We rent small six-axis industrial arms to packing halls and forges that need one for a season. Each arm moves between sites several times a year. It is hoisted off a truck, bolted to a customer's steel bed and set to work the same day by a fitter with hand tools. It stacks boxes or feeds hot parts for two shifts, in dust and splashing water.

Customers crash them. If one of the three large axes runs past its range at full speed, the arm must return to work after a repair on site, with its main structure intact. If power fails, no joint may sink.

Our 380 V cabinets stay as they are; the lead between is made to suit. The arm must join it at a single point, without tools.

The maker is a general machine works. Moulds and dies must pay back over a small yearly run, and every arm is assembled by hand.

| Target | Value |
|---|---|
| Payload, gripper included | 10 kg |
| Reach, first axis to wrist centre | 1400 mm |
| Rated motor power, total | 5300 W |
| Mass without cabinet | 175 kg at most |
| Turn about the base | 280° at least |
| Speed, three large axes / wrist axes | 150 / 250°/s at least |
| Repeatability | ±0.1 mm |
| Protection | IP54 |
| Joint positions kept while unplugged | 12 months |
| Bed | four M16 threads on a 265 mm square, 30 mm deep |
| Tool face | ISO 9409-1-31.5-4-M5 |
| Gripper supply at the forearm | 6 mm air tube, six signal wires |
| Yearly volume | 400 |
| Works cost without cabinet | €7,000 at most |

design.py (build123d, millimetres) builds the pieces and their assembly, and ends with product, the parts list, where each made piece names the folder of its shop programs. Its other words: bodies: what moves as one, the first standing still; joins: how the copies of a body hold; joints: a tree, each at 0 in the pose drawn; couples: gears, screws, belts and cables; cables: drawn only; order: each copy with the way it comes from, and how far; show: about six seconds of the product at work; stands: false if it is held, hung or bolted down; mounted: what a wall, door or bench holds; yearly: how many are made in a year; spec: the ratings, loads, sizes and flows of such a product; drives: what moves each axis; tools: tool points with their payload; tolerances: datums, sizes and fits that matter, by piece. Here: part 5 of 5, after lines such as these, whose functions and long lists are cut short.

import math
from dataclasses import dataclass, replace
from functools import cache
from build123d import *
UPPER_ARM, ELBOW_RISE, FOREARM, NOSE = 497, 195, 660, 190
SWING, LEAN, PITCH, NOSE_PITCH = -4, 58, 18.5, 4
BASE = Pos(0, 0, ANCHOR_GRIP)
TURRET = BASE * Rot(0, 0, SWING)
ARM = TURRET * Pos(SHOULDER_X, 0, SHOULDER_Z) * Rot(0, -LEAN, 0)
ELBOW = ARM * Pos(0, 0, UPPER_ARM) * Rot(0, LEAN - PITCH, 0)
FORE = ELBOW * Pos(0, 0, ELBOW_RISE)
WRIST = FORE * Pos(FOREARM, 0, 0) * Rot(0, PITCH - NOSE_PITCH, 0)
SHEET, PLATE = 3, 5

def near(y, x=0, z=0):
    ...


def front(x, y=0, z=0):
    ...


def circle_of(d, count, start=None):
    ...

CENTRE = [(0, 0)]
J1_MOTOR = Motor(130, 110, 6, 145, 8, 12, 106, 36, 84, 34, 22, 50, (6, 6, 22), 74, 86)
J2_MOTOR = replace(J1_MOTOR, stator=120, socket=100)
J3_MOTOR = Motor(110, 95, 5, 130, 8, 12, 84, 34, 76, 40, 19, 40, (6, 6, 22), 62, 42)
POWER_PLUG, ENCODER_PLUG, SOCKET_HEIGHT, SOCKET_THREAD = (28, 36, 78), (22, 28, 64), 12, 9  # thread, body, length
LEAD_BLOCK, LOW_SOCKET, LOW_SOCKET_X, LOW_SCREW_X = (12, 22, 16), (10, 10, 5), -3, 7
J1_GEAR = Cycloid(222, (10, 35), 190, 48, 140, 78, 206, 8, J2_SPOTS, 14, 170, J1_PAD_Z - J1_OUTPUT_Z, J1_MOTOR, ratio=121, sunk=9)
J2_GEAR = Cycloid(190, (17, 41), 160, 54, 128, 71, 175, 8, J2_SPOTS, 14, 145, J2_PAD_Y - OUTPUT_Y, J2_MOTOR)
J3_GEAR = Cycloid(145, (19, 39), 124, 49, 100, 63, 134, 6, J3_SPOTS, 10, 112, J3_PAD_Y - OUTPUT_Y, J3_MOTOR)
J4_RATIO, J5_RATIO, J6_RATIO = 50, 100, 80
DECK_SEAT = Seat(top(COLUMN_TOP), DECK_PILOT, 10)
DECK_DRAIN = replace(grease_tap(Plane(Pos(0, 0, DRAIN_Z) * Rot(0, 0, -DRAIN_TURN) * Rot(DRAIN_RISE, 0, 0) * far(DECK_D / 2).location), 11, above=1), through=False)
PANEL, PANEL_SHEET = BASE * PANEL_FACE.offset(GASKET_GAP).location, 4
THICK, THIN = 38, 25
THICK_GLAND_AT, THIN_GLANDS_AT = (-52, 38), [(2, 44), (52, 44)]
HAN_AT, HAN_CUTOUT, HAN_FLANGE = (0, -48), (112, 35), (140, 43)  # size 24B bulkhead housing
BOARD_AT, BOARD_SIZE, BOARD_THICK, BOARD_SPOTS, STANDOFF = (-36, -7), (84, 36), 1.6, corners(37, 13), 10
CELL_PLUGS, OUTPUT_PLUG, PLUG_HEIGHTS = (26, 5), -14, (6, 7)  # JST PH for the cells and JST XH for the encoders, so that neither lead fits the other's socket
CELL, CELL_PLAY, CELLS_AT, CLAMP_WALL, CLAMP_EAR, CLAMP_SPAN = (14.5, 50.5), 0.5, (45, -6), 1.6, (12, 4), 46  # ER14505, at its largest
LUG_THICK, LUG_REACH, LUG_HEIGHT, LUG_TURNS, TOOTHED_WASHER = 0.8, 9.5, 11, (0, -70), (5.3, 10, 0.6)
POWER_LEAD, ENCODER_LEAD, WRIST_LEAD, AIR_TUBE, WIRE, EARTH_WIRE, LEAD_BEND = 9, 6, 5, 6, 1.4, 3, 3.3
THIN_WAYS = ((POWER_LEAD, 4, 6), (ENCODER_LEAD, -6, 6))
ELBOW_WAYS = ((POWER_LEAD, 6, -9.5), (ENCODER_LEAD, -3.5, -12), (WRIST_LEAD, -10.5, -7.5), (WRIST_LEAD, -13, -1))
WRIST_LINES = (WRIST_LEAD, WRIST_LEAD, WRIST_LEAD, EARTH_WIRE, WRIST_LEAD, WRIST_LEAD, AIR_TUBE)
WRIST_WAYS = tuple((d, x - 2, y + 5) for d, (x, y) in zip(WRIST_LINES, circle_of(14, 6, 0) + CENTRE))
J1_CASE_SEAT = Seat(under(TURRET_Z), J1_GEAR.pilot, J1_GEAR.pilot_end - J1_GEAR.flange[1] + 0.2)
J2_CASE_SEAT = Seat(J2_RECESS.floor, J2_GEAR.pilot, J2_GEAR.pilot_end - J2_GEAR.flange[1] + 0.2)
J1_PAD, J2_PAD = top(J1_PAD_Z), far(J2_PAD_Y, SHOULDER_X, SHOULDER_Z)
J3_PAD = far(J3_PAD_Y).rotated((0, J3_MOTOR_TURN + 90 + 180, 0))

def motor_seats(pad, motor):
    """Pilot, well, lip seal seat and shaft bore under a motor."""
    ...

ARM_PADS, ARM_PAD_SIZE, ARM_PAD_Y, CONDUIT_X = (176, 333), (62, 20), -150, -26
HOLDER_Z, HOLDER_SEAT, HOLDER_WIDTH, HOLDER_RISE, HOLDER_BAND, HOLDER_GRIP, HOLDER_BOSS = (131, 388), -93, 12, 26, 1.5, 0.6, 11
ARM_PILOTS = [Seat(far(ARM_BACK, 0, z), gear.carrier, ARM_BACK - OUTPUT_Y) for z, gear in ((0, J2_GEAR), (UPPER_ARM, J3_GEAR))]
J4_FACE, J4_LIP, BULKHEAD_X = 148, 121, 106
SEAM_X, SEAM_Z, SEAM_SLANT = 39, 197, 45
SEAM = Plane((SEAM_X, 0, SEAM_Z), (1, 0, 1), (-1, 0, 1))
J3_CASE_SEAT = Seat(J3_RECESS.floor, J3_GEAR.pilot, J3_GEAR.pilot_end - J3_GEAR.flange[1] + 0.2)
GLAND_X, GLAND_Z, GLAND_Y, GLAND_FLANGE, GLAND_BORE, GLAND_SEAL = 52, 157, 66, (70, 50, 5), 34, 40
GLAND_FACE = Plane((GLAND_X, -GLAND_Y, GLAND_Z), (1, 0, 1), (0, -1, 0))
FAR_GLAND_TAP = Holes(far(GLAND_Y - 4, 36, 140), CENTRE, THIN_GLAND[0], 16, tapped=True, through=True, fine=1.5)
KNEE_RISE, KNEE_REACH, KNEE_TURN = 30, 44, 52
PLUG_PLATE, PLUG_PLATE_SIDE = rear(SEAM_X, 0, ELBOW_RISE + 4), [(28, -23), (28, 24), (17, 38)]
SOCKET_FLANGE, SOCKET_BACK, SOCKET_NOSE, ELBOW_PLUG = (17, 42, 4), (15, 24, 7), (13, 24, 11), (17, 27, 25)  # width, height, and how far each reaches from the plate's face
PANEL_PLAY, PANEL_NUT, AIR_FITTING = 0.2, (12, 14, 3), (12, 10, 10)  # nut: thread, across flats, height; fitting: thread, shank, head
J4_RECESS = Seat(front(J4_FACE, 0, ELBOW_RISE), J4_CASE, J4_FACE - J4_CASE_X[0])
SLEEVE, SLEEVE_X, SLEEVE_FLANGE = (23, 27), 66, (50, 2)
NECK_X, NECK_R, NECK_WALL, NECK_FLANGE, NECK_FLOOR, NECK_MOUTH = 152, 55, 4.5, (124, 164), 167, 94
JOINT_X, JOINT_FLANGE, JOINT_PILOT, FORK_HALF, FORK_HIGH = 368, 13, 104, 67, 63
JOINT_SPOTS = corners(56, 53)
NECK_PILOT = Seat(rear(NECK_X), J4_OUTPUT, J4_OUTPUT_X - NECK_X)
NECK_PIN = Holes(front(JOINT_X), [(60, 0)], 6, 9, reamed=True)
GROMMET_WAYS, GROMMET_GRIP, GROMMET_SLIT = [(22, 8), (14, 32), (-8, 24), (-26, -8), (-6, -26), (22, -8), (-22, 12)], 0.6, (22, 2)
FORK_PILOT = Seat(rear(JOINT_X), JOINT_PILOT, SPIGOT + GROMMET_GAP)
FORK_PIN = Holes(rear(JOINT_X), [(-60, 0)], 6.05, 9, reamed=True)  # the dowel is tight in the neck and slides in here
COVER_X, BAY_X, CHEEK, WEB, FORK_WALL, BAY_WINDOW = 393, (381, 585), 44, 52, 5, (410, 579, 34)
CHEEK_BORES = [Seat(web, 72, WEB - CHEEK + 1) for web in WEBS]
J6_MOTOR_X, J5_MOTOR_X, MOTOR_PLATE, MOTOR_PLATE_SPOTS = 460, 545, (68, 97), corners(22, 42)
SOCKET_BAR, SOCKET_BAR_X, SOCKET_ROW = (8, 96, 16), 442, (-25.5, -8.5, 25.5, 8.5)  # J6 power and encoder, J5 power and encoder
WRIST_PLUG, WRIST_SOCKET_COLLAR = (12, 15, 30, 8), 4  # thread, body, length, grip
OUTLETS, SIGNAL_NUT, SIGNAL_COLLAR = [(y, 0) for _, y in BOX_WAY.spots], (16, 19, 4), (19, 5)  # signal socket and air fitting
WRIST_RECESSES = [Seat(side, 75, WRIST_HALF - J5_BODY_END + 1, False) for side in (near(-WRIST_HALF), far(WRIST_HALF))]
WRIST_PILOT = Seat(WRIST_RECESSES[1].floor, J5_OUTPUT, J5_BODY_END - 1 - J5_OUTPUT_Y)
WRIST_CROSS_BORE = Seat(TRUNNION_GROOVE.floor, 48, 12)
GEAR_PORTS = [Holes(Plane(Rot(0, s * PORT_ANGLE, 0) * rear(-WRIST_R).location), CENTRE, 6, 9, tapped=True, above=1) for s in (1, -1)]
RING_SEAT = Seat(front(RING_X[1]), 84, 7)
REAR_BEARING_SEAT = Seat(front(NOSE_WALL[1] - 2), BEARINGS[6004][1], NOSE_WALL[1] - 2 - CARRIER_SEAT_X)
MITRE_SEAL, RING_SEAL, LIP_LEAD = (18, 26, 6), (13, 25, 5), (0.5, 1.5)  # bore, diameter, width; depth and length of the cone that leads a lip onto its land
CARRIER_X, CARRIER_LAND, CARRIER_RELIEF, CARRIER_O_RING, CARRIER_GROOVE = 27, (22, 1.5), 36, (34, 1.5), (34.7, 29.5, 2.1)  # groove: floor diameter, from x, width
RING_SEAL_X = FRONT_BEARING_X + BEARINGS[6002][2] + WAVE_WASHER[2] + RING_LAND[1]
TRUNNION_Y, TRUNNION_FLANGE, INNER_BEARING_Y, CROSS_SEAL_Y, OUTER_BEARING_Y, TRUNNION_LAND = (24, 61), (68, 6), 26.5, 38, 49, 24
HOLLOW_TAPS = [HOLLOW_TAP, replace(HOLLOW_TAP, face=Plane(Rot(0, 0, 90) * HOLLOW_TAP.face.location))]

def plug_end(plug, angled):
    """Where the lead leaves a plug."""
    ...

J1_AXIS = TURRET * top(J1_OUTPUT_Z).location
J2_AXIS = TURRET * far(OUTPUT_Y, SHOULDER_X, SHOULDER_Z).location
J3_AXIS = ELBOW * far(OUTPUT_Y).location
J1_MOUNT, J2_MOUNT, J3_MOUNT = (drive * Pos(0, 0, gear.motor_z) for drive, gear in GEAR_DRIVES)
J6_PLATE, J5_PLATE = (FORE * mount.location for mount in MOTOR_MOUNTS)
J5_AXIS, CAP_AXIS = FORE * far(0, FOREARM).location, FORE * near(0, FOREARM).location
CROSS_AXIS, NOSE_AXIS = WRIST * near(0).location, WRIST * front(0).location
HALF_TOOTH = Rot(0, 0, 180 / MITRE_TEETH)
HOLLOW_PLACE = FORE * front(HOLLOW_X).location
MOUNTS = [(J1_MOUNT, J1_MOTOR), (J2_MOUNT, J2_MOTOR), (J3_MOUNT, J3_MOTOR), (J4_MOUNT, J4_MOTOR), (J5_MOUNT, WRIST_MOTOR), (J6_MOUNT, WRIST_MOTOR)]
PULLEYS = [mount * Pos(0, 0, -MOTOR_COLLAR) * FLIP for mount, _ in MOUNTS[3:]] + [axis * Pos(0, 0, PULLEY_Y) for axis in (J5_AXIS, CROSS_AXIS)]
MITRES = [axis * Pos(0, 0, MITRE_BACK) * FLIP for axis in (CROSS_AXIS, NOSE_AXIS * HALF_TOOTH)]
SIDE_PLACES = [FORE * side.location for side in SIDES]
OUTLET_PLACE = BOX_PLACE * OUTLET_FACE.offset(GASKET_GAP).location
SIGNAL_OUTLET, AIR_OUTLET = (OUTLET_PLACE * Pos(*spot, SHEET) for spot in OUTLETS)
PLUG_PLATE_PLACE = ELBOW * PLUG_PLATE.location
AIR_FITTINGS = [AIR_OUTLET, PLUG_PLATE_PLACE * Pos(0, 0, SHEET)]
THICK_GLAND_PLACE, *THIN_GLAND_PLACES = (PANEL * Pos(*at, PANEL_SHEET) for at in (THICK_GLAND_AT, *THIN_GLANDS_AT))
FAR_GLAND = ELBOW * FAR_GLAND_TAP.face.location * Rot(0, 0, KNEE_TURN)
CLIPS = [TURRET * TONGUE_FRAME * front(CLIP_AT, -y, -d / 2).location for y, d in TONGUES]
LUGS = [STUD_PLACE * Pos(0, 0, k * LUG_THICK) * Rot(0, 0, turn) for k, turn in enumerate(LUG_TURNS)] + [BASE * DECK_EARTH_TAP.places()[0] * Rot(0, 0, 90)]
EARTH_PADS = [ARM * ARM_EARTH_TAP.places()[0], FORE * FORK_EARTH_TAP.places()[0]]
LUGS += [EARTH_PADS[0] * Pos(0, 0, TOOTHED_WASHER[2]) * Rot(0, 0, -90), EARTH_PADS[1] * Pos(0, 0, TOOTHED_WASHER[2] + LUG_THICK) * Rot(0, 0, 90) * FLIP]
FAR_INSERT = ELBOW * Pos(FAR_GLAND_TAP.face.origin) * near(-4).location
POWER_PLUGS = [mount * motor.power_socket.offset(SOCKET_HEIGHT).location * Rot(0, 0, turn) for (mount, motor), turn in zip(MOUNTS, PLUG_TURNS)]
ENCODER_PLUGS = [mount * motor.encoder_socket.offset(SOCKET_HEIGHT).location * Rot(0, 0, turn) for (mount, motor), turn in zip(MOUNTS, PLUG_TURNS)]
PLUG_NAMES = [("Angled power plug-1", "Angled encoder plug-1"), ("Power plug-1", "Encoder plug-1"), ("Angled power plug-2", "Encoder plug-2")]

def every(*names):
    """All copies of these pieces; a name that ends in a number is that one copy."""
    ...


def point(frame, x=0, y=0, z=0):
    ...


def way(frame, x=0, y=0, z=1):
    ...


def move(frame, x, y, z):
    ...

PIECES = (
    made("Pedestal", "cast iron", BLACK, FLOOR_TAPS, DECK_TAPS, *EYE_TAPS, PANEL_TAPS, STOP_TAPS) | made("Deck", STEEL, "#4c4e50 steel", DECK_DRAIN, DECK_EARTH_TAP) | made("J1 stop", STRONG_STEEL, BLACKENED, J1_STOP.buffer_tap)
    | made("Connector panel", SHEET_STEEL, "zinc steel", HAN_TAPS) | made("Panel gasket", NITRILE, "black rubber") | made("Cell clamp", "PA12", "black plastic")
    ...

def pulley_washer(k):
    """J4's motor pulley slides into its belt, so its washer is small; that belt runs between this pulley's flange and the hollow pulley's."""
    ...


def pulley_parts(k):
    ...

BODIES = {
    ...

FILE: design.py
    "J6 rotor": every("J6 rotor") + pulley_parts(3),
    "J4 input": every("J4 wave generator", "Hollow pulley", "Pulley set screw"),
    "J5 input": every("J5 wave generator") + pulley_parts(4),
    "J6 cross shaft": every("Cross shaft", "Cross bearing inner ring", "Pulley bearing inner ring", "Pulley spacer", "Mitre shim-1", "Mitre gear-1", "Mitre washer-1", "Mitre screw with thread lock-1", "Small key-1") + pulley_parts(5),
    "J6 input": every("Nose shaft", "Rear bearing inner ring", "Front bearing inner ring", "Mitre gear-2", "Mitre washer-2", "Mitre screw with thread lock-2", "Small key-2", "Small key-3", "J6 wave generator",
                      "Mitre shim-2", "Generator washer", "Generator screw with thread lock"),
}


def hinge(name, on, moves, frame, limits=None, pose=0):
    return {"name": name, "type": "hinge", "on": on, "moves": moves, "at": point(frame), "axis": way(frame)} | ({"range": [v - pose for v in limits]} if limits else {})


JOINTS = [
    hinge("J1", "pedestal", "turret", J1_AXIS, (-165, 165), 90 + SWING),
    hinge("J2", "turret", "upper arm", ARM * near(0).location, (-165, 71), LEAN),
    hinge("J3", "upper arm", "elbow", ELBOW * near(0).location, (-83, 147), PITCH - LEAN),
    hinge("J4", "elbow", "forearm", FORE * front(J4_FACE).location, (-157, 157)),  # limited by the controller alone, as are J5 and J6
    hinge("J5", "forearm", "wrist", CAP_AXIS, (-105, 105), NOSE_PITCH - PITCH),
    hinge("J6", "wrist", "flange", WRIST * front(NOSE).location, (-360, 360)),
    hinge("J1 rotor", "turret", "J1 rotor", J1_MOUNT), hinge("J2 rotor", "turret", "J2 rotor", J2_MOUNT), hinge("J3 rotor", "elbow", "J3 rotor", J3_MOUNT),
    hinge("J4 input", "elbow", "J4 input", HOLLOW_PLACE), hinge("J4 rotor", "elbow", "J4 rotor", PULLEYS[0]),
    hinge("J5 input", "forearm", "J5 input", PULLEYS[3]), hinge("J5 rotor", "forearm", "J5 rotor", PULLEYS[1]),
    hinge("J6 input", "wrist", "J6 input", NOSE_AXIS), hinge("J6 cross shaft", "wrist", "J6 cross shaft", CROSS_AXIS), hinge("J6 rotor", "forearm", "J6 rotor", PULLEYS[2]),
]


def reduced(follower, axis, ratio, fast, slow):
    return {"follows": follower, "drive": axis, "ratio": ratio, "between": every(fast, slow), "unit": True}


COUPLES = [
    reduced("J1 rotor", "J1", -J1_GEAR.ratio, "J1 input gear", "J1 reducer output"), reduced("J2 rotor", "J2", -J2_GEAR.ratio, "J2 input gear", "J2 reducer output"),
    reduced("J3 rotor", "J3", J3_GEAR.ratio, "J3 input gear", "J3 reducer output"), reduced("J4 input", "J4", -J4_RATIO, "J4 wave generator", "J4 reducer output"),
    reduced("J5 input", "J5", J5_RATIO, "J5 wave generator", "J5 reducer output"), reduced("J6 input", "J6", -J6_RATIO, "J6 wave generator", "Tool flange"),
    {"follows": "J6 cross shaft", "drive": "J6 input", "ratio": -1, "between": ["Mitre gear-1", "Mitre gear-2"]},
    {"follows": "J4 rotor", "drive": "J4 input", "between": ["Pulley-1", "Hollow pulley-1"], "belt": "J4 belt-1"},
    {"follows": "J5 rotor", "drive": "J5 input", "between": ["Pulley-2", "Pulley-4"], "belt": "J5 belt-1"},
    {"follows": "J6 rotor", "drive": "J6 cross shaft", "between": ["Pulley-3", "Pulley-5"], "belt": "J6 belt-1"},  # the belt passes J5, so this motor also turns once for each turn of J5
]


def drive(axis, rated, peak, speed):
    return {"joint": axis, "by": every(f"{axis} motor", f"{axis} rotor"), "rated": rated, "peak": peak, "speed": speed, "brake": True}


# At full load the controller keeps the J4 bearing under its 258 N m: J2 alone ramps in 0.35 s at the least, J3 alone in 0.25 s, and both together more slowly
DRIVES = [drive("J1", 400, 1150, 173), drive("J2", 412, 1029, 171), drive("J3", 167, 412, 173), drive("J4", 39, 98, 370), drive("J5", 40, 82, 297), drive("J6", 22, 43, 375) | {"with": "J5"}]

# Seals, inserts and clinched studs are sold oversize; they are drawn as they sit in their bores
PRESSED = [("Lip seal-1", "Turret"), ("Lip seal-2", "Turret"), ("Lip seal-3", "Elbow housing"), ("J3 dust seal", "Elbow housing"), ("J4 dust seal", "Elbow housing"),
           ("Cross shaft seal", "Trunnion"), ("Gear room seal", "Seal carrier"), ("Ring seal", "Wrist ring"),
           ("Cheek bearing inner ring", "Trunnion"), ("Cross bearing inner ring", "Cross shaft"), ("Pulley bearing inner ring", "Cross shaft"), ("Rear bearing inner ring", "Nose shaft"),
           ("Front bearing inner ring", "Nose shaft"), *((copy, "Connector panel") for copy in every("Standoff", "Earth stud", "Clamp stud")),
           ("Thick gland insert", "Thick gland"), ("Flange gland seal", "Flange gland"), ("Thin gland insert-1", "Thin gland-1"), ("Thin gland insert-2", "Thin gland-2"), ("Thin gland insert-3", "Elbow gland")]
JOINS = [[*every(*pair), "press"] for pair in PRESSED] + [[copy, "Conduit bracket-1", "clamp"] for copy in every("Thick clip", "Thin clip")]


def drawing(register, *seats, pins=(), floors=(), position=0.05):
    """Datum A is the face round the register, and B its bore; floors are seats whose depth sets a gear."""
    face, r = register.face.location, register.d / 2
    bores = [{"at": point(s.face.location, z=-s.depth / 2), "d": s.d, "size": "H7", "ra": 1.6} | ({} if s is register else {"position": position}) for s in (register, *seats)]
    dowels = [{"at": point(place), "d": pin.d, "size": "H7", "position": 0.05} for pin in pins for place in pin.places(-pin.depth / 2)]
    depths = [{"at": point(s.floor.location, s.d / 2 - 1), "place": 0.05} for s in floors]
    return {"general": "ISO 2768-mK", "datums": [point(face, r + 2), point(face, r, 0, -register.depth / 2)], "features": bores + dowels + depths}


def seal_lands(*lands):
    """Each is (seal, where its lip runs): 52 HRC, ground without lead."""
    return {"general": "ISO 2768-mK", "features": [{"at": (seal[0] / 2, 0, z), "d": seal[0], "size": "h8", "ra": 0.4} for seal, z in lands]}


TOLERANCES = {
    "Pedestal": drawing(DECK_SEAT), "Turret": drawing(J1_CASE_SEAT, J2_CASE_SEAT, motor_seats(J1_PAD, J1_MOTOR)[0], motor_seats(J2_PAD, J2_MOTOR)[0]),
    "Upper arm": drawing(*ARM_PILOTS, position=0.1), "Elbow housing": drawing(J3_CASE_SEAT, motor_seats(J3_PAD, J3_MOTOR)[0], J4_RECESS),
    "Forearm neck": drawing(NECK_PILOT, pins=[NECK_PIN]), "Wrist fork": drawing(FORK_PILOT, *CHEEK_BORES, pins=[FORK_PIN], position=0.08),
    "Wrist body": drawing(WRIST_PILOT, WRIST_CROSS_BORE, RING_SEAT, REAR_BEARING_SEAT, floors=[WRIST_RECESSES[0], REAR_BEARING_SEAT]),
    "Cross shaft": seal_lands((MITRE_SEAL, CROSS_SEAL_Y + 2)), "Nose shaft": seal_lands((MITRE_SEAL, CARRIER_X + 2), (RING_SEAL, RING_SEAL_X + 3)),
}


# ---------------------------------------------------------------- order of assembly
def put(frame, travel, *names, along=(0, 0, 1)):
    """One step: these come in against the frame's z, or against another of its directions."""
    return {"put": [copy for name in names for copy in ([name] if name[0] == "@" else every(name))], "from": way(frame, *along), "travel": travel}


def group(name, first, *steps):
    return {"group": name, "steps": [{"put": every(*first)}, *steps]}


def whole_motor(axis):
    return f"{axis} motor", f"{axis} rotor", f"{axis} brake", f"{axis} encoder"


BACK, FORWARD, REARWARD, NEAR, FAR = (0, 0, -1), (1, 0, 0), (-1, 0, 0), (0, -1, 0), (0, 1, 0)


def pulley_on(k):
    return [put(PULLEYS[k - 1], 10, f"Pulley key-{k}", along=FORWARD), put(PULLEYS[k - 1], 20, f"Pulley-{k}")]


def pulley_shut(k):
    return [put(PULLEYS[k - 1], 20, name) for name in (pulley_washer(k), f"Spring washer-{k}", f"Pulley screw-{k}")]


def earth_point(k):
    """The toothed washer bites into a machined face that the paint leaves bare."""
    return [put(EARTH_PADS[k - 1], 70, name) for name in (f"Toothed washer-{k}", f"Earth lug-{k + 3}", f"Earth screw-{k + 1}")]


def air_fitting_in(k):
    return [put(AIR_FITTINGS[k - 1], 15, f"Air fitting-{k}"), put(AIR_FITTINGS[k - 1], 15, f"Air fitting nut-{k}", along=BACK)]


def geared_motor(k):
    axis, mount = f"J{k}", MOUNTS[k - 1][0]
    return [group(f"{axis} drive", whole_motor(axis), put(mount, 15, f"Motor key-{k}", along=FORWARD), put(mount, 60, f"{axis} input gear", along=BACK),
                  put(mount, 110, f"Bonded seal-{k}", along=BACK), put(mount, 110, f"Input gear screw-{k}", along=BACK)),
            put(mount, 150, f"@{axis} drive"), put(mount, 200, f"{axis} motor screw"), put(POWER_PLUGS[k - 1], 15, *PLUG_NAMES[k - 1])]


def geared_case(k, frame):
    axis = f"J{k}"
    return [group(f"{axis} reducer", (f"{axis} reducer case", f"{axis} reducer output"), put(frame, 40, f"{axis} case O-ring")), put(frame, 90, f"@{axis} reducer", along=BACK), put(frame, 60, f"{axis} case screw", along=BACK)]


def belted_motor(k, plate, *more):
    axis, mount = f"J{k}", MOUNTS[k - 1][0]
    return group(f"{axis} drive", whole_motor(axis), put(mount, 40, plate, along=BACK), put(mount, 120, f"{axis} motor screw"), *pulley_on(k - 3), *more)


def wrist_drive(k, plate):
    """The belt goes on slack; then the motor is drawn back in its slots and screwed tight."""
    return [belted_motor(k, f"Wrist motor plate-{k - 4}"), put(plate, 130, f"@J{k} drive"), put(plate, 20, f"J{k} belt"), *pulley_shut(k - 3), *pulley_shut(k - 1), put(plate, 30, f"J{k} plate screw with thread lock")]


WORLD = Location()
ORDER = [
    {"put": ["Pedestal-1"]}, group("deck", ("Deck",), put(DECK_DRAIN.face.location, 20, "Grease plug-1"), put(WORLD, 20, "Earth lug-3", along=BACK), put(WORLD, 20, "Earth screw-1", along=BACK)),
    put(WORLD, 40, "@deck"), put(WORLD, 40, "Deck screw"),
    put(WORLD, 30, "Lifting eye-1", along=FORWARD), put(WORLD, 30, "Lifting eye-2", along=REARWARD),
    put(WORLD, 40, "J1 stop", along=FAR), put(WORLD, 80, "J1 stop screw", along=FAR), put(WORLD, 20, "Short buffer-1", along=FORWARD), put(WORLD, 20, "Short buffer-2", along=REARWARD),
    group("turret", ("Turret",), put(J1_AXIS, 50, "Lip seal-1"), put(J2_AXIS, 50, "Lip seal-2"), *geared_case(1, J1_AXIS), *geared_case(2, J2_AXIS),
          put(TURRET, 20, "Grease plug-2", along=FAR), put(TURRET, 20, "Grease plug-3", "Grease nipple"), put(J1_AXIS, 20, "Output O-ring-1", along=BACK)),
    put(WORLD, 60, "@turret"), put(WORLD, 370, "J1 output screw", along=BACK),  # the pedestal is on a turn-over stand, and grease holds the O-ring in its groove
    put(WORLD, 20, "Floor gasket", along=BACK), put(WORLD, 20, "Floor plate", along=BACK), put(WORLD, 30, "Floor screw", along=BACK), put(WORLD, 20, "Anchor washer"), put(WORLD, 90, "Anchor screw"),
    put(WORLD, 30, "Conduit bracket"), put(WORLD, 30, "Bracket screw with thread lock"), put(CLIPS[0], 40, "Thick clip", "Thin clip"), *geared_motor(1), *geared_motor(2),
    group("upper arm", ("Upper arm",), put(ARM, 70, "Conduit holder", along=NEAR), put(ARM, 30, "Holder screw", along=FAR), put(ARM, 30, "Stop block", "J3 stop", along=FAR),
          put(ARM, 50, "Stop block screw", "J3 stop screw", along=FAR), put(ARM, 20, "Buffer-1", "Short buffer-3", along=FORWARD), put(ARM, 20, "Buffer-2", "Short buffer-4", along=REARWARD),
          *earth_point(1), put(ARM, 30, "Grease plug-4", "Grease plug-5", along=NEAR)),
    put(ARM, 20, "Output O-ring-2", along=NEAR), put(ARM, 80, "@upper arm", along=NEAR), put(ARM, 70, "Shoulder washer plate", along=NEAR), put(ARM, 90, "J2 output screw", along=NEAR),
    group("elbow", ("Elbow housing",), put(J3_AXIS, 50, "Lip seal-3"), *geared_case(3, J3_AXIS), put(ELBOW, 20, "J3 dust seal", "Output O-ring-3", along=NEAR), put(ELBOW, 20, "Grease plug-6", along=REARWARD),
          *geared_motor(3),
          group("J4 reducer", ("J4 reducer case", "J4 reducer output", "J4 wave generator"), put(FORE, 30, "Hollow pulley", along=REARWARD),
                *(put(HOLLOW_PLACE * tap.face.location, 12, f"Pulley set screw-{k + 1}") for k, tap in enumerate(HOLLOW_TAPS))),
          put(FORE, 90, "@J4 reducer", along=FORWARD), put(FORE, 50, "J4 case screw", along=FORWARD), put(FORE, 20, "J4 dust seal", along=FORWARD),
          put(ELBOW, 170, "J4 belt", along=REARWARD), belted_motor(4, "J4 motor plate", *pulley_shut(1)),
          {"put": ["@J4 drive"], "path": [move(ELBOW, -14, 0, 0), move(ELBOW, 0, 0, 5), move(ELBOW, -200, 0, 70)]},
          put(ELBOW, 60, "J4 plate screw with thread lock", along=REARWARD), put(ELBOW, 15, "J4 power plug", "J4 encoder plug"), put(ELBOW, 25, "J4 plug screw"),
          group("flange gland", ("Flange gland",), put(ELBOW, 15, "Flange gland seal", along=FAR)), put(ELBOW, 20, "@flange gland", along=NEAR), put(ELBOW, 50, "Gland screw", along=NEAR),
          group("elbow gland", ("Elbow gland",), put(FAR_INSERT, 15, "Thin gland insert-3")), put(ELBOW, 20, "@elbow gland", along=FAR)),
    put(ARM, 60, "@elbow", along=FAR), put(ARM, 70, "Elbow washer plate", along=NEAR), put(ARM, 90, "J3 output screw", along=NEAR),
    put(FORE, 100, "Cable sleeve", along=FORWARD), put(FORE, 30, "Forearm neck", along=FORWARD), put(FORE, 240, "J4 output screw", along=FORWARD), put(FORE, 20, "Joint dowel", along=FORWARD),
    group("fork", ("Wrist fork",), group("wrist body", ("Wrist body",), *(put(WRIST * port.face.location, 12, f"Gear room plug-{k + 1}") for k, port in enumerate(GEAR_PORTS))),
          put(FORE, 140, "@wrist body", along=FORWARD), put(J5_AXIS, 50, "J5 reducer case", "J5 reducer output", "J5 wave generator"), put(J5_AXIS, 30, "J5 case screw"),
          put(CAP_AXIS, 120, "J5 output screw"),  # flange sealant on the output face keeps the mitre gears' grease in
          group("trunnion", ("Trunnion",), put(CROSS_AXIS, 40, "Cross shaft seal"), put(CROSS_AXIS, 30, "Cross wave washer"),
                group("cross shaft", ("Cross shaft",), put(CROSS_AXIS, 30, "Pulley bearing inner ring", "Pulley bearing outer ring")),
                put(CROSS_AXIS, 60, "@cross shaft"), put(CROSS_AXIS, 30, "Cross bearing inner ring", "Cross bearing outer ring", along=BACK), put(MITRES[0], 25, "Mitre shim-1"), put(CROSS_AXIS, 10, "Small key-1", along=FORWARD),
                put(MITRES[0], 25, "Mitre gear-1"), put(MITRES[0], 15, "Mitre washer-1"), put(MITRES[0], 20, "Mitre screw with thread lock-1")),
          put(CAP_AXIS, 50, "Wrist O-ring-1"), put(CAP_AXIS, 70, "@trunnion"), put(CAP_AXIS, 50, "Trunnion screw"), put(CAP_AXIS, 40, "Cheek bearing inner ring", "Cheek bearing outer ring"), put(CAP_AXIS, 40, "Bearing cap"),
          put(CAP_AXIS, 30, "Bearing cap screw"), put(CAP_AXIS, 30, "Pulley spacer"), *pulley_on(5), *pulley_on(4),
          group("nose shaft", ("Nose shaft",), put(NOSE_AXIS, 40, "Rear bearing inner ring", "Rear bearing outer ring", along=BACK), put(NOSE_AXIS, 50, "Front bearing inner ring", "Front bearing outer ring"),
                group("seal carrier", ("Seal carrier",), put(MITRES[1], 15, "Gear room seal"), put(MITRES[1], 15, "Carrier O-ring")), put(MITRES[1], 30, "@seal carrier"), put(MITRES[1], 25, "Mitre shim-2"),
                put(NOSE_AXIS * HALF_TOOTH, 10, "Small key-2", "Small key-3", along=FORWARD), put(MITRES[1], 25, "Mitre gear-2"), put(MITRES[1], 15, "Mitre washer-2"), put(MITRES[1], 20, "Mitre screw with thread lock-2")),
          put(NOSE_AXIS, 120, "@nose shaft"), put(NOSE_AXIS, 40, "Wave washer"), group("wrist ring", ("Wrist ring",), put(NOSE_AXIS, 20, "Ring seal")), put(NOSE_AXIS, 60, "@wrist ring"),
          put(NOSE_AXIS, 40, "Ring screw"), put(WRIST, 12, "Ring plug", along=NEAR),
          put(NOSE_AXIS, 20, "J6 wave generator"), put(NOSE_AXIS, 15, "Generator washer"), put(NOSE_AXIS, 20, "Generator screw with thread lock"),
          put(NOSE_AXIS, 25, "Wrist O-ring-2"), put(NOSE_AXIS, 30, "J6 reducer case", "J6 output bearing", "Tool flange"), put(NOSE_AXIS, 50, "J6 case screw"),
          *wrist_drive(5, J5_PLATE), *wrist_drive(6, J6_PLATE), put(FORE, 20, "Fork top screw"), put(FORE, 15, "Lead grommet", along=REARWARD)),
    # The forearm's lines come wired at both ends. Their front ends go one by one through sleeve, neck and grommet, the signal socket first, before the fork is screwed on
    put(FORE, 30, "@fork", along=FORWARD),
    *({"put": [f"Joint screw-{k + 1}"], "path": [[35 * v for v in way(FORE, *REARWARD)], [60 * v for v in way(FORE, 0, -y, z)]]} for k, (y, z) in enumerate(JOINT_SPOTS)),
    group("socket bar", ("Socket bar",), put(FORE, 25, "Wrist power socket", "Wrist encoder socket", along=REARWARD), put(FORE, 15, "Wrist socket nut", along=FORWARD)),
    put(FORE, 30, "@socket bar", along=FAR), put(FORE, 40, "Socket bar screw", along=FAR), *earth_point(2),
    {"put": every("Wrist power plug", "Wrist encoder plug"), "path": [move(FORE, 12, 0, 0), move(FORE, 0, 30, 0)]},
    put(FORE, 20, "Box gasket"), put(FORE, 20, "Outlet box"), put(FORE, 50, "Box screw"), put(OUTLET_PLACE, 15, "Outlet gasket"),
    group("outlet plate", ("Outlet plate",), put(OUTLET_PLACE, 20, "Signal socket", along=BACK), put(OUTLET_PLACE, 20, "Signal socket nut"), *air_fitting_in(1)),
    put(OUTLET_PLACE, 20, "@outlet plate"), put(OUTLET_PLACE, 20, "Outlet screw"),
    group("plug plate", ("Plug plate",), *air_fitting_in(2), put(PLUG_PLATE_PLACE, 15, "Elbow power socket", "Elbow signal socket", along=BACK), put(PLUG_PLATE_PLACE, 15, "Elbow socket screw")),
    put(PLUG_PLATE_PLACE, 30, "@plug plate"), put(PLUG_PLATE_PLACE, 20, "Plug plate screw"), put(PLUG_PLATE_PLACE, 15, "Elbow power plug", "Elbow signal plug"), put(PLUG_PLATE_PLACE, 25, "Elbow plug screw"),
    *(step for k, side in enumerate(("Near", "Far")) for step in (put(SIDE_PLACES[k], 30, f"Side gasket-{k + 1}"), put(SIDE_PLACES[k], 30, f"Side cover-{k + 1}"), put(SIDE_PLACES[k], 30, f"{side} cover screw"))),
    put(ELBOW * SEAM.location, 80, "Elbow cover"), put(ELBOW * SEAM.location, 60, "Elbow cover screw"),
    group("panel", ("Connector panel",), put(PANEL, 20, "Standoff", "Earth stud", "Clamp stud"), put(PANEL, 30, "Harness connector", "Thick gland", "Thin gland"), put(PANEL, 50, "Connector screw"),
          put(PANEL, 30, "Thick locknut", "Thin locknut", "Thick gland insert", "Thin gland insert-1", "Thin gland insert-2", along=BACK),
          *(put(PANEL, 20, name, along=BACK) for name in ("Earth lug-1", "Earth lug-2", "Earth nut")), put(PANEL, 20, "Battery board", along=BACK), put(PANEL, 20, "Board screw", along=BACK),
          put(PANEL, 20, "Backup cell-1", along=BACK), put(PANEL, 20, "Backup cell-2", along=BACK), put(PANEL, 25, "Cell clamp", along=BACK), put(PANEL, 25, "Clamp nut", along=BACK)),
    put(PANEL, 20, "Panel gasket"), put(PANEL, 40, "@panel"), put(PANEL, 50, "Panel screw"),
]


# ---------------------------------------------------------------- harness
def run(body, frame, *points, start=None, end=None):
    """Points of a conduit's way on one link; each direction follows its neighbours unless it is given."""
    spots, out = [Vector(p) for p in points], []
    for k, spot in enumerate(spots):
        legs = [(b - a).normalized() for a, b in zip(spots[max(k - 1, 0):k + 1], spots[max(k - 1, 0) + 1:k + 2])]
        heading = start if k == 0 and start else end if k == len(spots) - 1 and end else sum(legs, Vector())
        out.append([body, point(frame, *spot), way(frame, *heading)])
    return out


def straight(body, frame, *heights, at=(0, 0), sense=None):
    """Along a fitting's axis."""
    sense = sense or (1 if heights[-1] > heights[0] else -1)
    return [[body, point(frame, *at, z), way(frame, 0, 0, sense)] for z in heights]


def bent(body, frame, d, *corners):
    """A lead's way on one link: straights between the corners, each rounded to a little over three diameters."""
    spots, radius = [Vector(p) for p in corners], LEAD_BEND * d
    legs = [(b - a).normalized() for a, b in zip(spots, spots[1:])]
    stops = [(spots[0], legs[0])]
    for spot, before, after in zip(spots[1:], legs, legs[1:]):
        half = math.radians(before.get_angle(after)) / 2
        reach, sag = radius * math.tan(half), radius / math.cos(half) - radius
        stops += [(spot - before * reach, before), *[(spot + (after - before).normalized() * sag, before + after)] * (half > 0.4), (spot + after * reach, after)]
    return [[body, point(frame, *spot), way(frame, *heading)] for spot, heading in stops + [(spots[-1], legs[-1])]]


def cable(d, *runs, finish="#111112 plastic"):
    return {"d": d, "finish": finish, "through": [stop for part in runs for stop in part]}


TUNNEL_Y = HOLDER_SEAT - HOLDER_RISE
POWER, ENCODER, SIGNAL, AIR, EARTH = "#d9690f plastic", "#1f7a3c plastic", "#6e7276 plastic", "#2b6fd0 plastic", "#8fb52a plastic"
CONDUIT_ENDS = [TURRET * Plane((-116, 78, 548), (0.76, 0, -0.62), (0.62, 0.2, 0.76)).location, TURRET * front(-50, 112, 496).location,
                ELBOW * Plane((62, 150, -166), (0, 1, 0), (-0.95, 0, -0.3)).location]

# The loops behind the pedestal, 1080, 980 and 1030 long, wrap it at either end of J1, and the thick conduit passes outside the J1 stop
CONDUITS = [
    cable(THICK, straight("pedestal", THICK_GLAND_PLACE, 10, 36), run("pedestal", BASE, (18, 369, 151), (-193, 408, 126), start=(-0.61, 0.79, -0.1), end=(-0.87, -0.5, 0)),
          run("turret", TURRET, (-333, 12, 329), start=(0.26, -0.56, 0.79)), straight("turret", CLIPS[0], 12, -20),
          run("turret", TURRET, (-128, -88, 474), (-44, -145, 434), (58, -184, 372), (143, -194, 362), (204, -184, 426), (190, -150, 515), start=(1, -0.5, -0.1), end=(-0.45, 0.3, 0.85)),
          run("upper arm", ARM, (CONDUIT_X, TUNNEL_Y, HOLDER_Z[0] - 10), (CONDUIT_X, TUNNEL_Y, HOLDER_Z[1] + 10)),
          run("elbow", ELBOW, (-12, -178, -8), (-8, -225, 88), start=(-0.35, -0.5, 0.8), end=(0.35, 0, 0.95)), straight("elbow", ELBOW * GLAND_FACE.location, 42, 12)),
    cable(THIN, straight("pedestal", THIN_GLAND_PLACES[0], 10, 30), run("pedestal", BASE, (-3, 236, 163), (-196, 438, 96), start=(-0.03, 0.99, -0.1), end=(-0.98, -0.08, 0.2)),
          run("turret", TURRET, (-317, 147, 275), start=(0.23, -0.77, 0.59)), straight("turret", CLIPS[1], 12, -20),
          run("turret", TURRET, (-158, 50, 500), start=(0.65, 0.35, 0.67)), straight("turret", CONDUIT_ENDS[0], 0, sense=1)),
    cable(THIN, straight("pedestal", THIN_GLAND_PLACES[1], 10, 30), run("pedestal", BASE, (-50, 304, 125), (-204, 481, 63), start=(-0.04, 0.88, -0.48), end=(-0.94, 0.09, 0.31)),
          run("turret", TURRET, (-317, 219, 259), start=(0.23, -0.86, 0.46)), straight("turret", CLIPS[2], 12, -20),
          run("turret", TURRET, (-135, 88, 486), start=(0.87, 0.42, 0.22)), straight("turret", CONDUIT_ENDS[1], 0, sense=1)),
    cable(THIN, straight("elbow", FAR_GLAND * front(KNEE_REACH, 0, KNEE_RISE).location, -18, 2), run("elbow", ELBOW, (128, 92, 44), (156, 102, -50), (124, 126, -126), start=(0.65, 0, -0.76), end=(-0.6, 0.3, -0.75)),
          straight("elbow", CONDUIT_ENDS[2], 0, sense=1)),
]


def to_plug(body, k, d, finish, at, plugs, plug, angled, *between):
    """From the end of a thin conduit to a motor's plug."""
    end = plugs[k - 1] * plug_end(plug, angled).location
    return cable(d, straight(body, CONDUIT_ENDS[k - 1], 0, at=at, sense=1), *between, straight(body, end, 0, sense=-1), finish=finish)


def panel_lead(finish, pin, gland, d, dx, dy):
    """From a module of the harness connector round to the mouth of a conduit; the loops lie one inside the other."""
    start, end, depth = (pin + dx, HAN_AT[1] - dy), (gland[0] + dx, gland[1] + dy), -PANEL_LOOP - dy
    return cable(d, bent("pedestal", PANEL, d, (*start, HAN_BACK), (*start, depth), (*end, depth), (*end, PANEL_SHEET + 10)), finish=finish)


def cell_lead(side, pole):
    """From the tab on a cell's pole to its plug on the board."""
    x, y, depth = CELLS_AT[0] + side * CELL[0] / 2, CELLS_AT[1] + pole * (CELL[1] + WIRE) / 2, -29 - side
    plug = BOARD_AT[0] + CELL_PLUGS[0], BOARD_AT[1] + side * CELL_PLUGS[1] + pole
    return cable(WIRE, bent("pedestal", PANEL, WIRE, (x, y, -CELL[0] / 2), (x, y, depth), (*plug, depth), (*plug, CELL_PLUG_TOP)), finish="#c0281e plastic" if pole > 0 else "black plastic")


def panel_link(d, finish, start, pin, depth):
    end = (pin, HAN_AT[1] + 9)
    return cable(d, bent("pedestal", PANEL, d, start, (*start[:2], depth), (*end, depth), (*end, HAN_BACK)), finish=finish)


def from_gland(d, dx, dz, *corners, inward=12):
    x, z = GLAND_X + dx, GLAND_Z + dz
    return bent("elbow", ELBOW, d, (x, -GLAND_Y - 12, z), (x, inward - GLAND_Y, z), *corners)


def across_elbow(k):
    """A lead of J3, from the flanged gland over the J4 motor to the elbow gland."""
    (d, dx, dz), centre = THIN_WAYS[k], FAR_GLAND_TAP.face.origin
    return cable(d, from_gland(*ELBOW_WAYS[k], (centre.X + dx, 30, centre.Z + dz), (centre.X + dx, GLAND_Y + 14, centre.Z + dz)), finish=ELBOW_COLOURS[k])


def elbow_lead(k, y, inward, back, low):
    """From the elbow's gland back under the plug plate, and round into its plug or the air fitting."""
    d, z = WRIST_LINES[k], PLUG_PLATE.origin.Z
    end = SEAM_X - (SHEET + AIR_FITTING[2] if d == AIR_TUBE else ELBOW_PLUG[2])
    return cable(d, from_gland(*WRIST_WAYS[k], (back, y, low), (back, y, z), (end, y, z), inward=inward), finish=WRIST_COLOURS[k])


def wrist_lead(k, *corners):
    """From the plug plate through the cable sleeve and the neck, where it bows out with room to twist, through the grommet and on by these corners."""
    (u, v), (y, z), d = SLEEVE_WAYS[k], GROMMET_WAYS[k], WRIST_LINES[k]
    start = (0, PLUG_PLATE.origin.Z) if d == AIR_TUBE else (math.copysign(SOCKET_WAY, u), ELBOW_RISE + v * 1.2)
    return cable(d, run("elbow", ELBOW, (SEAM_X + SOCKET_BACK[2], *start), (SLEEVE_X + 4, u, ELBOW_RISE + v), start=FORWARD, end=FORWARD), run("forearm", FORE, (NECK_FLOOR + 20, u, v), start=FORWARD),
                 run("forearm", FORE, (280, 6 * u, 6 * v), start=FORWARD), bent("forearm", FORE, d, (JOINT_X - 4, y, z), (JOINT_X + 18, y, z), *corners), finish=WRIST_COLOURS[k])


def socket_lead(k, z):
    """A wrist motor's lead ends in the back of its socket."""
    end = SOCKET_BAR_X - SOCKET_BAR[0] / 2 - WRIST_SOCKET_COLLAR
    return wrist_lead(k, (end - 30, GROMMET_WAYS[k][0], z), (end - 13, SOCKET_Y, z), (end, SOCKET_Y, z))


def outlet_lead(k, out, z, outlet, back):
    """Forward over the J6 motor and back in a loop, which gives the slack to draw the outlet plate clear of its box."""
    x, y, high = point(FORE.inverse() * outlet, z=-back)
    return wrist_lead(k, (420, out, z), (LOOP_X, out, z), (LOOP_X, y, z), (RISER_X, y, z), (RISER_X, y, high), (x, y, high))


def down_the_conduit(body):
    """Inside the thick conduit, from where it first lies on this link back to the panel."""
    stops = CONDUITS[0]["through"]
    first = [stop[0] for stop in stops].index(body)
    return [[link, at, [-v for v in heading]] for link, at, heading in stops[first::-1]]


def flying_lead(k, x, *corners):
    """A wrist motor's own lead, by these corners and out through the far window at x to its plug."""
    return cable(WRIST_LEAD, bent("forearm", FORE, WRIST_LEAD, *corners, (x, SOCKET_Y, SOCKET_ROW[k]), (WRIST_PLUG_END, SOCKET_Y, SOCKET_ROW[k])), finish=ELBOW_COLOURS[k])


SOCKET_Y, WRIST_PLUG_END = WEB + SOCKET_BAR[2] / 2, SOCKET_BAR_X + SOCKET_BAR[0] / 2 + PANEL_NUT[2] + WRIST_PLUG[2]
SLEEVE_WAYS, SOCKET_WAY, LOOP_X, RISER_X = circle_of(12, 6, 0) + CENTRE, 12.5, 495, 453
ELBOW_TURNS = [(23, 50, -4, 160), (17.5, 50, -4, 165), (-17.5, 38, -5, 162), (-23, 30, 2, 165), (-12, 42, -7, 161), (12, 50, -5, 162), (0, 44, -5, 157)]  # y at the plug, reach past the gland, x and z of the turn
HAN_BACK, PANEL_LOOP = PANEL_SHEET - 18, 58
CELL_PLUG_TOP, OUTPUT_PLUG_TOP = (-STANDOFF - BOARD_THICK - height for height in PLUG_HEIGHTS)
ELBOW_COLOURS, WRIST_COLOURS = [POWER, ENCODER] * 2, [ENCODER, SIGNAL, POWER, EARTH, POWER, ENCODER, AIR]
LUG_ENDS = [Vector(point(lug, LUG_REACH, 0, LUG_HEIGHT)) for lug in LUGS]
BASE_LEADS = [
    *(panel_lead(finish, -30, THICK_GLAND_AT, *lead) for finish, lead in zip(ELBOW_COLOURS + WRIST_COLOURS, ELBOW_WAYS + WRIST_WAYS)),
    *(panel_lead(finish, pin, gland, *lead) for pin, gland in zip((10, 38), THIN_GLANDS_AT) for finish, lead in zip(ELBOW_COLOURS, THIN_WAYS)),
    *(cell_lead(side, pole) for side in (1, -1) for pole in (1, -1)),
    panel_link(4, SIGNAL, (BOARD_AT[0] + OUTPUT_PLUG, BOARD_AT[1], OUTPUT_PLUG_TOP), -49, -33), panel_link(EARTH_WIRE, EARTH, point(PANEL.inverse(), *LUG_ENDS[0]), -8, -36),
    cable(EARTH_WIRE, bent("pedestal", WORLD, EARTH_WIRE, LUG_ENDS[1], LUG_ENDS[1] - (0, 150, 0), LUG_ENDS[2] - (0, 0, 60), LUG_ENDS[2]), finish=EARTH),
]
MOTOR_LEADS = [
    to_plug("turret", 1, POWER_LEAD, POWER, (0, 4), POWER_PLUGS, POWER_PLUG, True), to_plug("turret", 1, ENCODER_LEAD, ENCODER, (0, -6), ENCODER_PLUGS, ENCODER_PLUG, True),
    to_plug("turret", 2, POWER_LEAD, POWER, (-4, 0), POWER_PLUGS, POWER_PLUG, False), to_plug("turret", 2, ENCODER_LEAD, ENCODER, (6, 0), ENCODER_PLUGS, ENCODER_PLUG, False),
    to_plug("elbow", 3, POWER_LEAD, "black plastic", (-4, 0), POWER_PLUGS, POWER_PLUG, True),
    to_plug("elbow", 3, ENCODER_LEAD, ENCODER, (6, 0), ENCODER_PLUGS, ENCODER_PLUG, False, run("elbow", ELBOW, (-28, 188, -164), start=(-0.95, 0.2, 0.2))),
    across_elbow(0), across_elbow(1),
    cable(WRIST_LEAD, from_gland(*ELBOW_WAYS[2], (14, -22, 147), (14, -11, 147), inward=20), finish=POWER),
    cable(WRIST_LEAD, from_gland(*ELBOW_WAYS[3], (12, -22, 158), (-18, -4, 144), (-34, -4, 144), inward=22), finish=ENCODER),
    *(elbow_lead(k, *turn) for k, turn in enumerate(ELBOW_TURNS)),
    *(socket_lead(k, z) for k, z in zip((4, 5, 2, 0), SOCKET_ROW)),
    *(flying_lead(k, out, (x, y, -LEAD_BLOCK[1] / 2), (x, y, -42), (out, y, -42)) for k, x, y, out in ((0, J6_MOTOR_X - 37, -22, 506), (1, J6_MOTOR_X - 33, 32, 497))),
    flying_lead(2, 500, (J5_MOTOR_X - 36, 22, LEAD_BLOCK[1] / 2), (J5_MOTOR_X - 36, 22, 30)),
    flying_lead(3, 496, (J5_MOTOR_X - 34, -32, LEAD_BLOCK[1] / 2), (J5_MOTOR_X - 34, -32, 34), (496, 5, 22)),
    outlet_lead(1, 26, 45, SIGNAL_OUTLET, SHEET + SIGNAL_COLLAR[1]), outlet_lead(6, -28, 37, AIR_OUTLET, AIR_FITTING[1]),
]
ARM_LUG, FORK_LUG_END = point(ARM.inverse(), *LUG_ENDS[3]), point(FORE.inverse(), *LUG_ENDS[4])
EARTH_LEADS = [
    cable(EARTH_WIRE, bent("upper arm", ARM, EARTH_WIRE, ARM_LUG, (ARM_LUG[0], TUNNEL_Y - 2, ARM_LUG[2]), (ARM_LUG[0], TUNNEL_Y - 2, ARM_PADS[1] + 20), (CONDUIT_X, TUNNEL_Y, ARM_PADS[1] - 20),
                           (CONDUIT_X, TUNNEL_Y, ARM_PADS[0])), down_the_conduit("upper arm"), finish=EARTH),
    wrist_lead(3, (415, -33, -50), (490, -33, -50), (FORK_LUG_END[0], -31, FORK_LUG_END[2]), FORK_LUG_END),
]

# Supply: the control cabinet, with its drivers, contactors, fuses and stop buttons, is joined at the harness connector and left out.
#   Motor rail: 310 V DC bus from 380 V three-phase through a transformer, 17 A; the two-channel stop circuit cuts it and the brake rail.
#   Brake rail: 24 V, 4 A. Encoder rail: 5 V, 0.9 A. Backup rail: two ER14505 cells through the battery board, 3.4 V, 0.3 mA. User rail: 24 V, 2 A.
#   The connector carries 18 phases, 12 brake, 12 thermistor, 24 encoder and 8 user cores: 74 of its 76 contacts. Earth and screens go by its frame.
#   J1 motor (7 A, peak 21), brake and thermistor: driver 1, a 40 A module, power lead 4 x 1.5 + 4 x 0.25 in the first thin conduit. J1 encoder: driver 1, encoder lead in the same conduit.
#   J2 motor (9.5 A, peak 28), brake and thermistor: driver 2, a 40 A module, the same lead in the second thin conduit. J2 encoder: driver 2, encoder lead in the same conduit.
#   J3 motor (5 A, peak 15), brake, thermistor and encoder: driver 3, the same two leads in the thick conduit, across the elbow and through the elbow's thin conduit.
#   J4 motor (2.6 A, peak 8), brake, thermistor and encoder: driver 4, power lead 4 x 0.34 + 2 x 0.25 and encoder lead in the thick conduit, plugged in under the elbow cover.
#   J5 and J6 motors (1.5 A, peak 4.5), brakes, thermistors and encoders: drivers 5 and 6, four such leads in the thick conduit to the plug plate under the elbow cover
#   (12 power and 16 signal contacts), and from there through the cable sleeve to the socket bar, where the motors' own leads are plugged in. The thermistors of J4 to J6 go by the encoder leads.
#   Signal socket: the controller's user inputs and outputs (8 more signal contacts), and the air fitting: the connector's air module, by the same way to the outlet box.
#   Every encoder lead has a pair from the battery board, joined at the connector. Every power lead has an earth core from the connector's earth to its motor,
#   and J1 to J3's so to turret and elbow; from the connector's earth a wire goes to the panel's earth stud, and on to the deck of the pedestal.
#   An earth wire of 2.5 mm2 runs in the thick conduit, with a branch through a grommet to the upper arm's lug, and by the elbow power plug's leading contact to the fork's lug.
#   The neck is bonded to the fork by their bare joint faces and four screws.
# The conduits are corrugated; they are drawn smooth, and of the leads inside them only the upper arm's earth wire
CABLES = CONDUITS + BASE_LEADS + MOTOR_LEADS + EARTH_LEADS

product = {
    "name": "Six-axis industrial robot arm, 10 kg, 1400 mm",
    "yearly": 400,
    "pieces": PIECES,
    "bodies": BODIES,
    "joins": JOINS,
    "joints": JOINTS,
    "couples": COUPLES,
    "drives": DRIVES,
    "tools": [{"on": "Tool flange-1", "at": point(WRIST, NOSE), "payload_kg": 10}],  # J3 sets the load diagram: 10 kg at the tool face, 9.4 kg at 50 from it, 8.9 kg at 100
    "cables": CABLES,
    "order": ORDER,
    "tolerances": TOLERANCES,
    "stands": False,
    "mounted": every("Pedestal", "Anchor screw"),
    "spec": {"grams": 158000, "watts": 5300, "ip": 54},
    "show": [{"move": {"J2": -90, "J3": 35, "J5": -50}, "seconds": 1.3}, {"move": {"J2": -55, "J3": 30, "J5": -70}, "seconds": 0.7},
             {"move": {"J1": -130, "J4": 90, "J5": -30, "J6": 180}, "seconds": 1.3}, {"move": {"J2": -118, "J3": 55, "J4": 0, "J5": -45, "J6": 360}, "seconds": 1.2},
             {"move": {"J1": 0, "J2": 0, "J3": 0, "J4": 0, "J5": 0, "J6": 0}, "seconds": 1.7}],
}
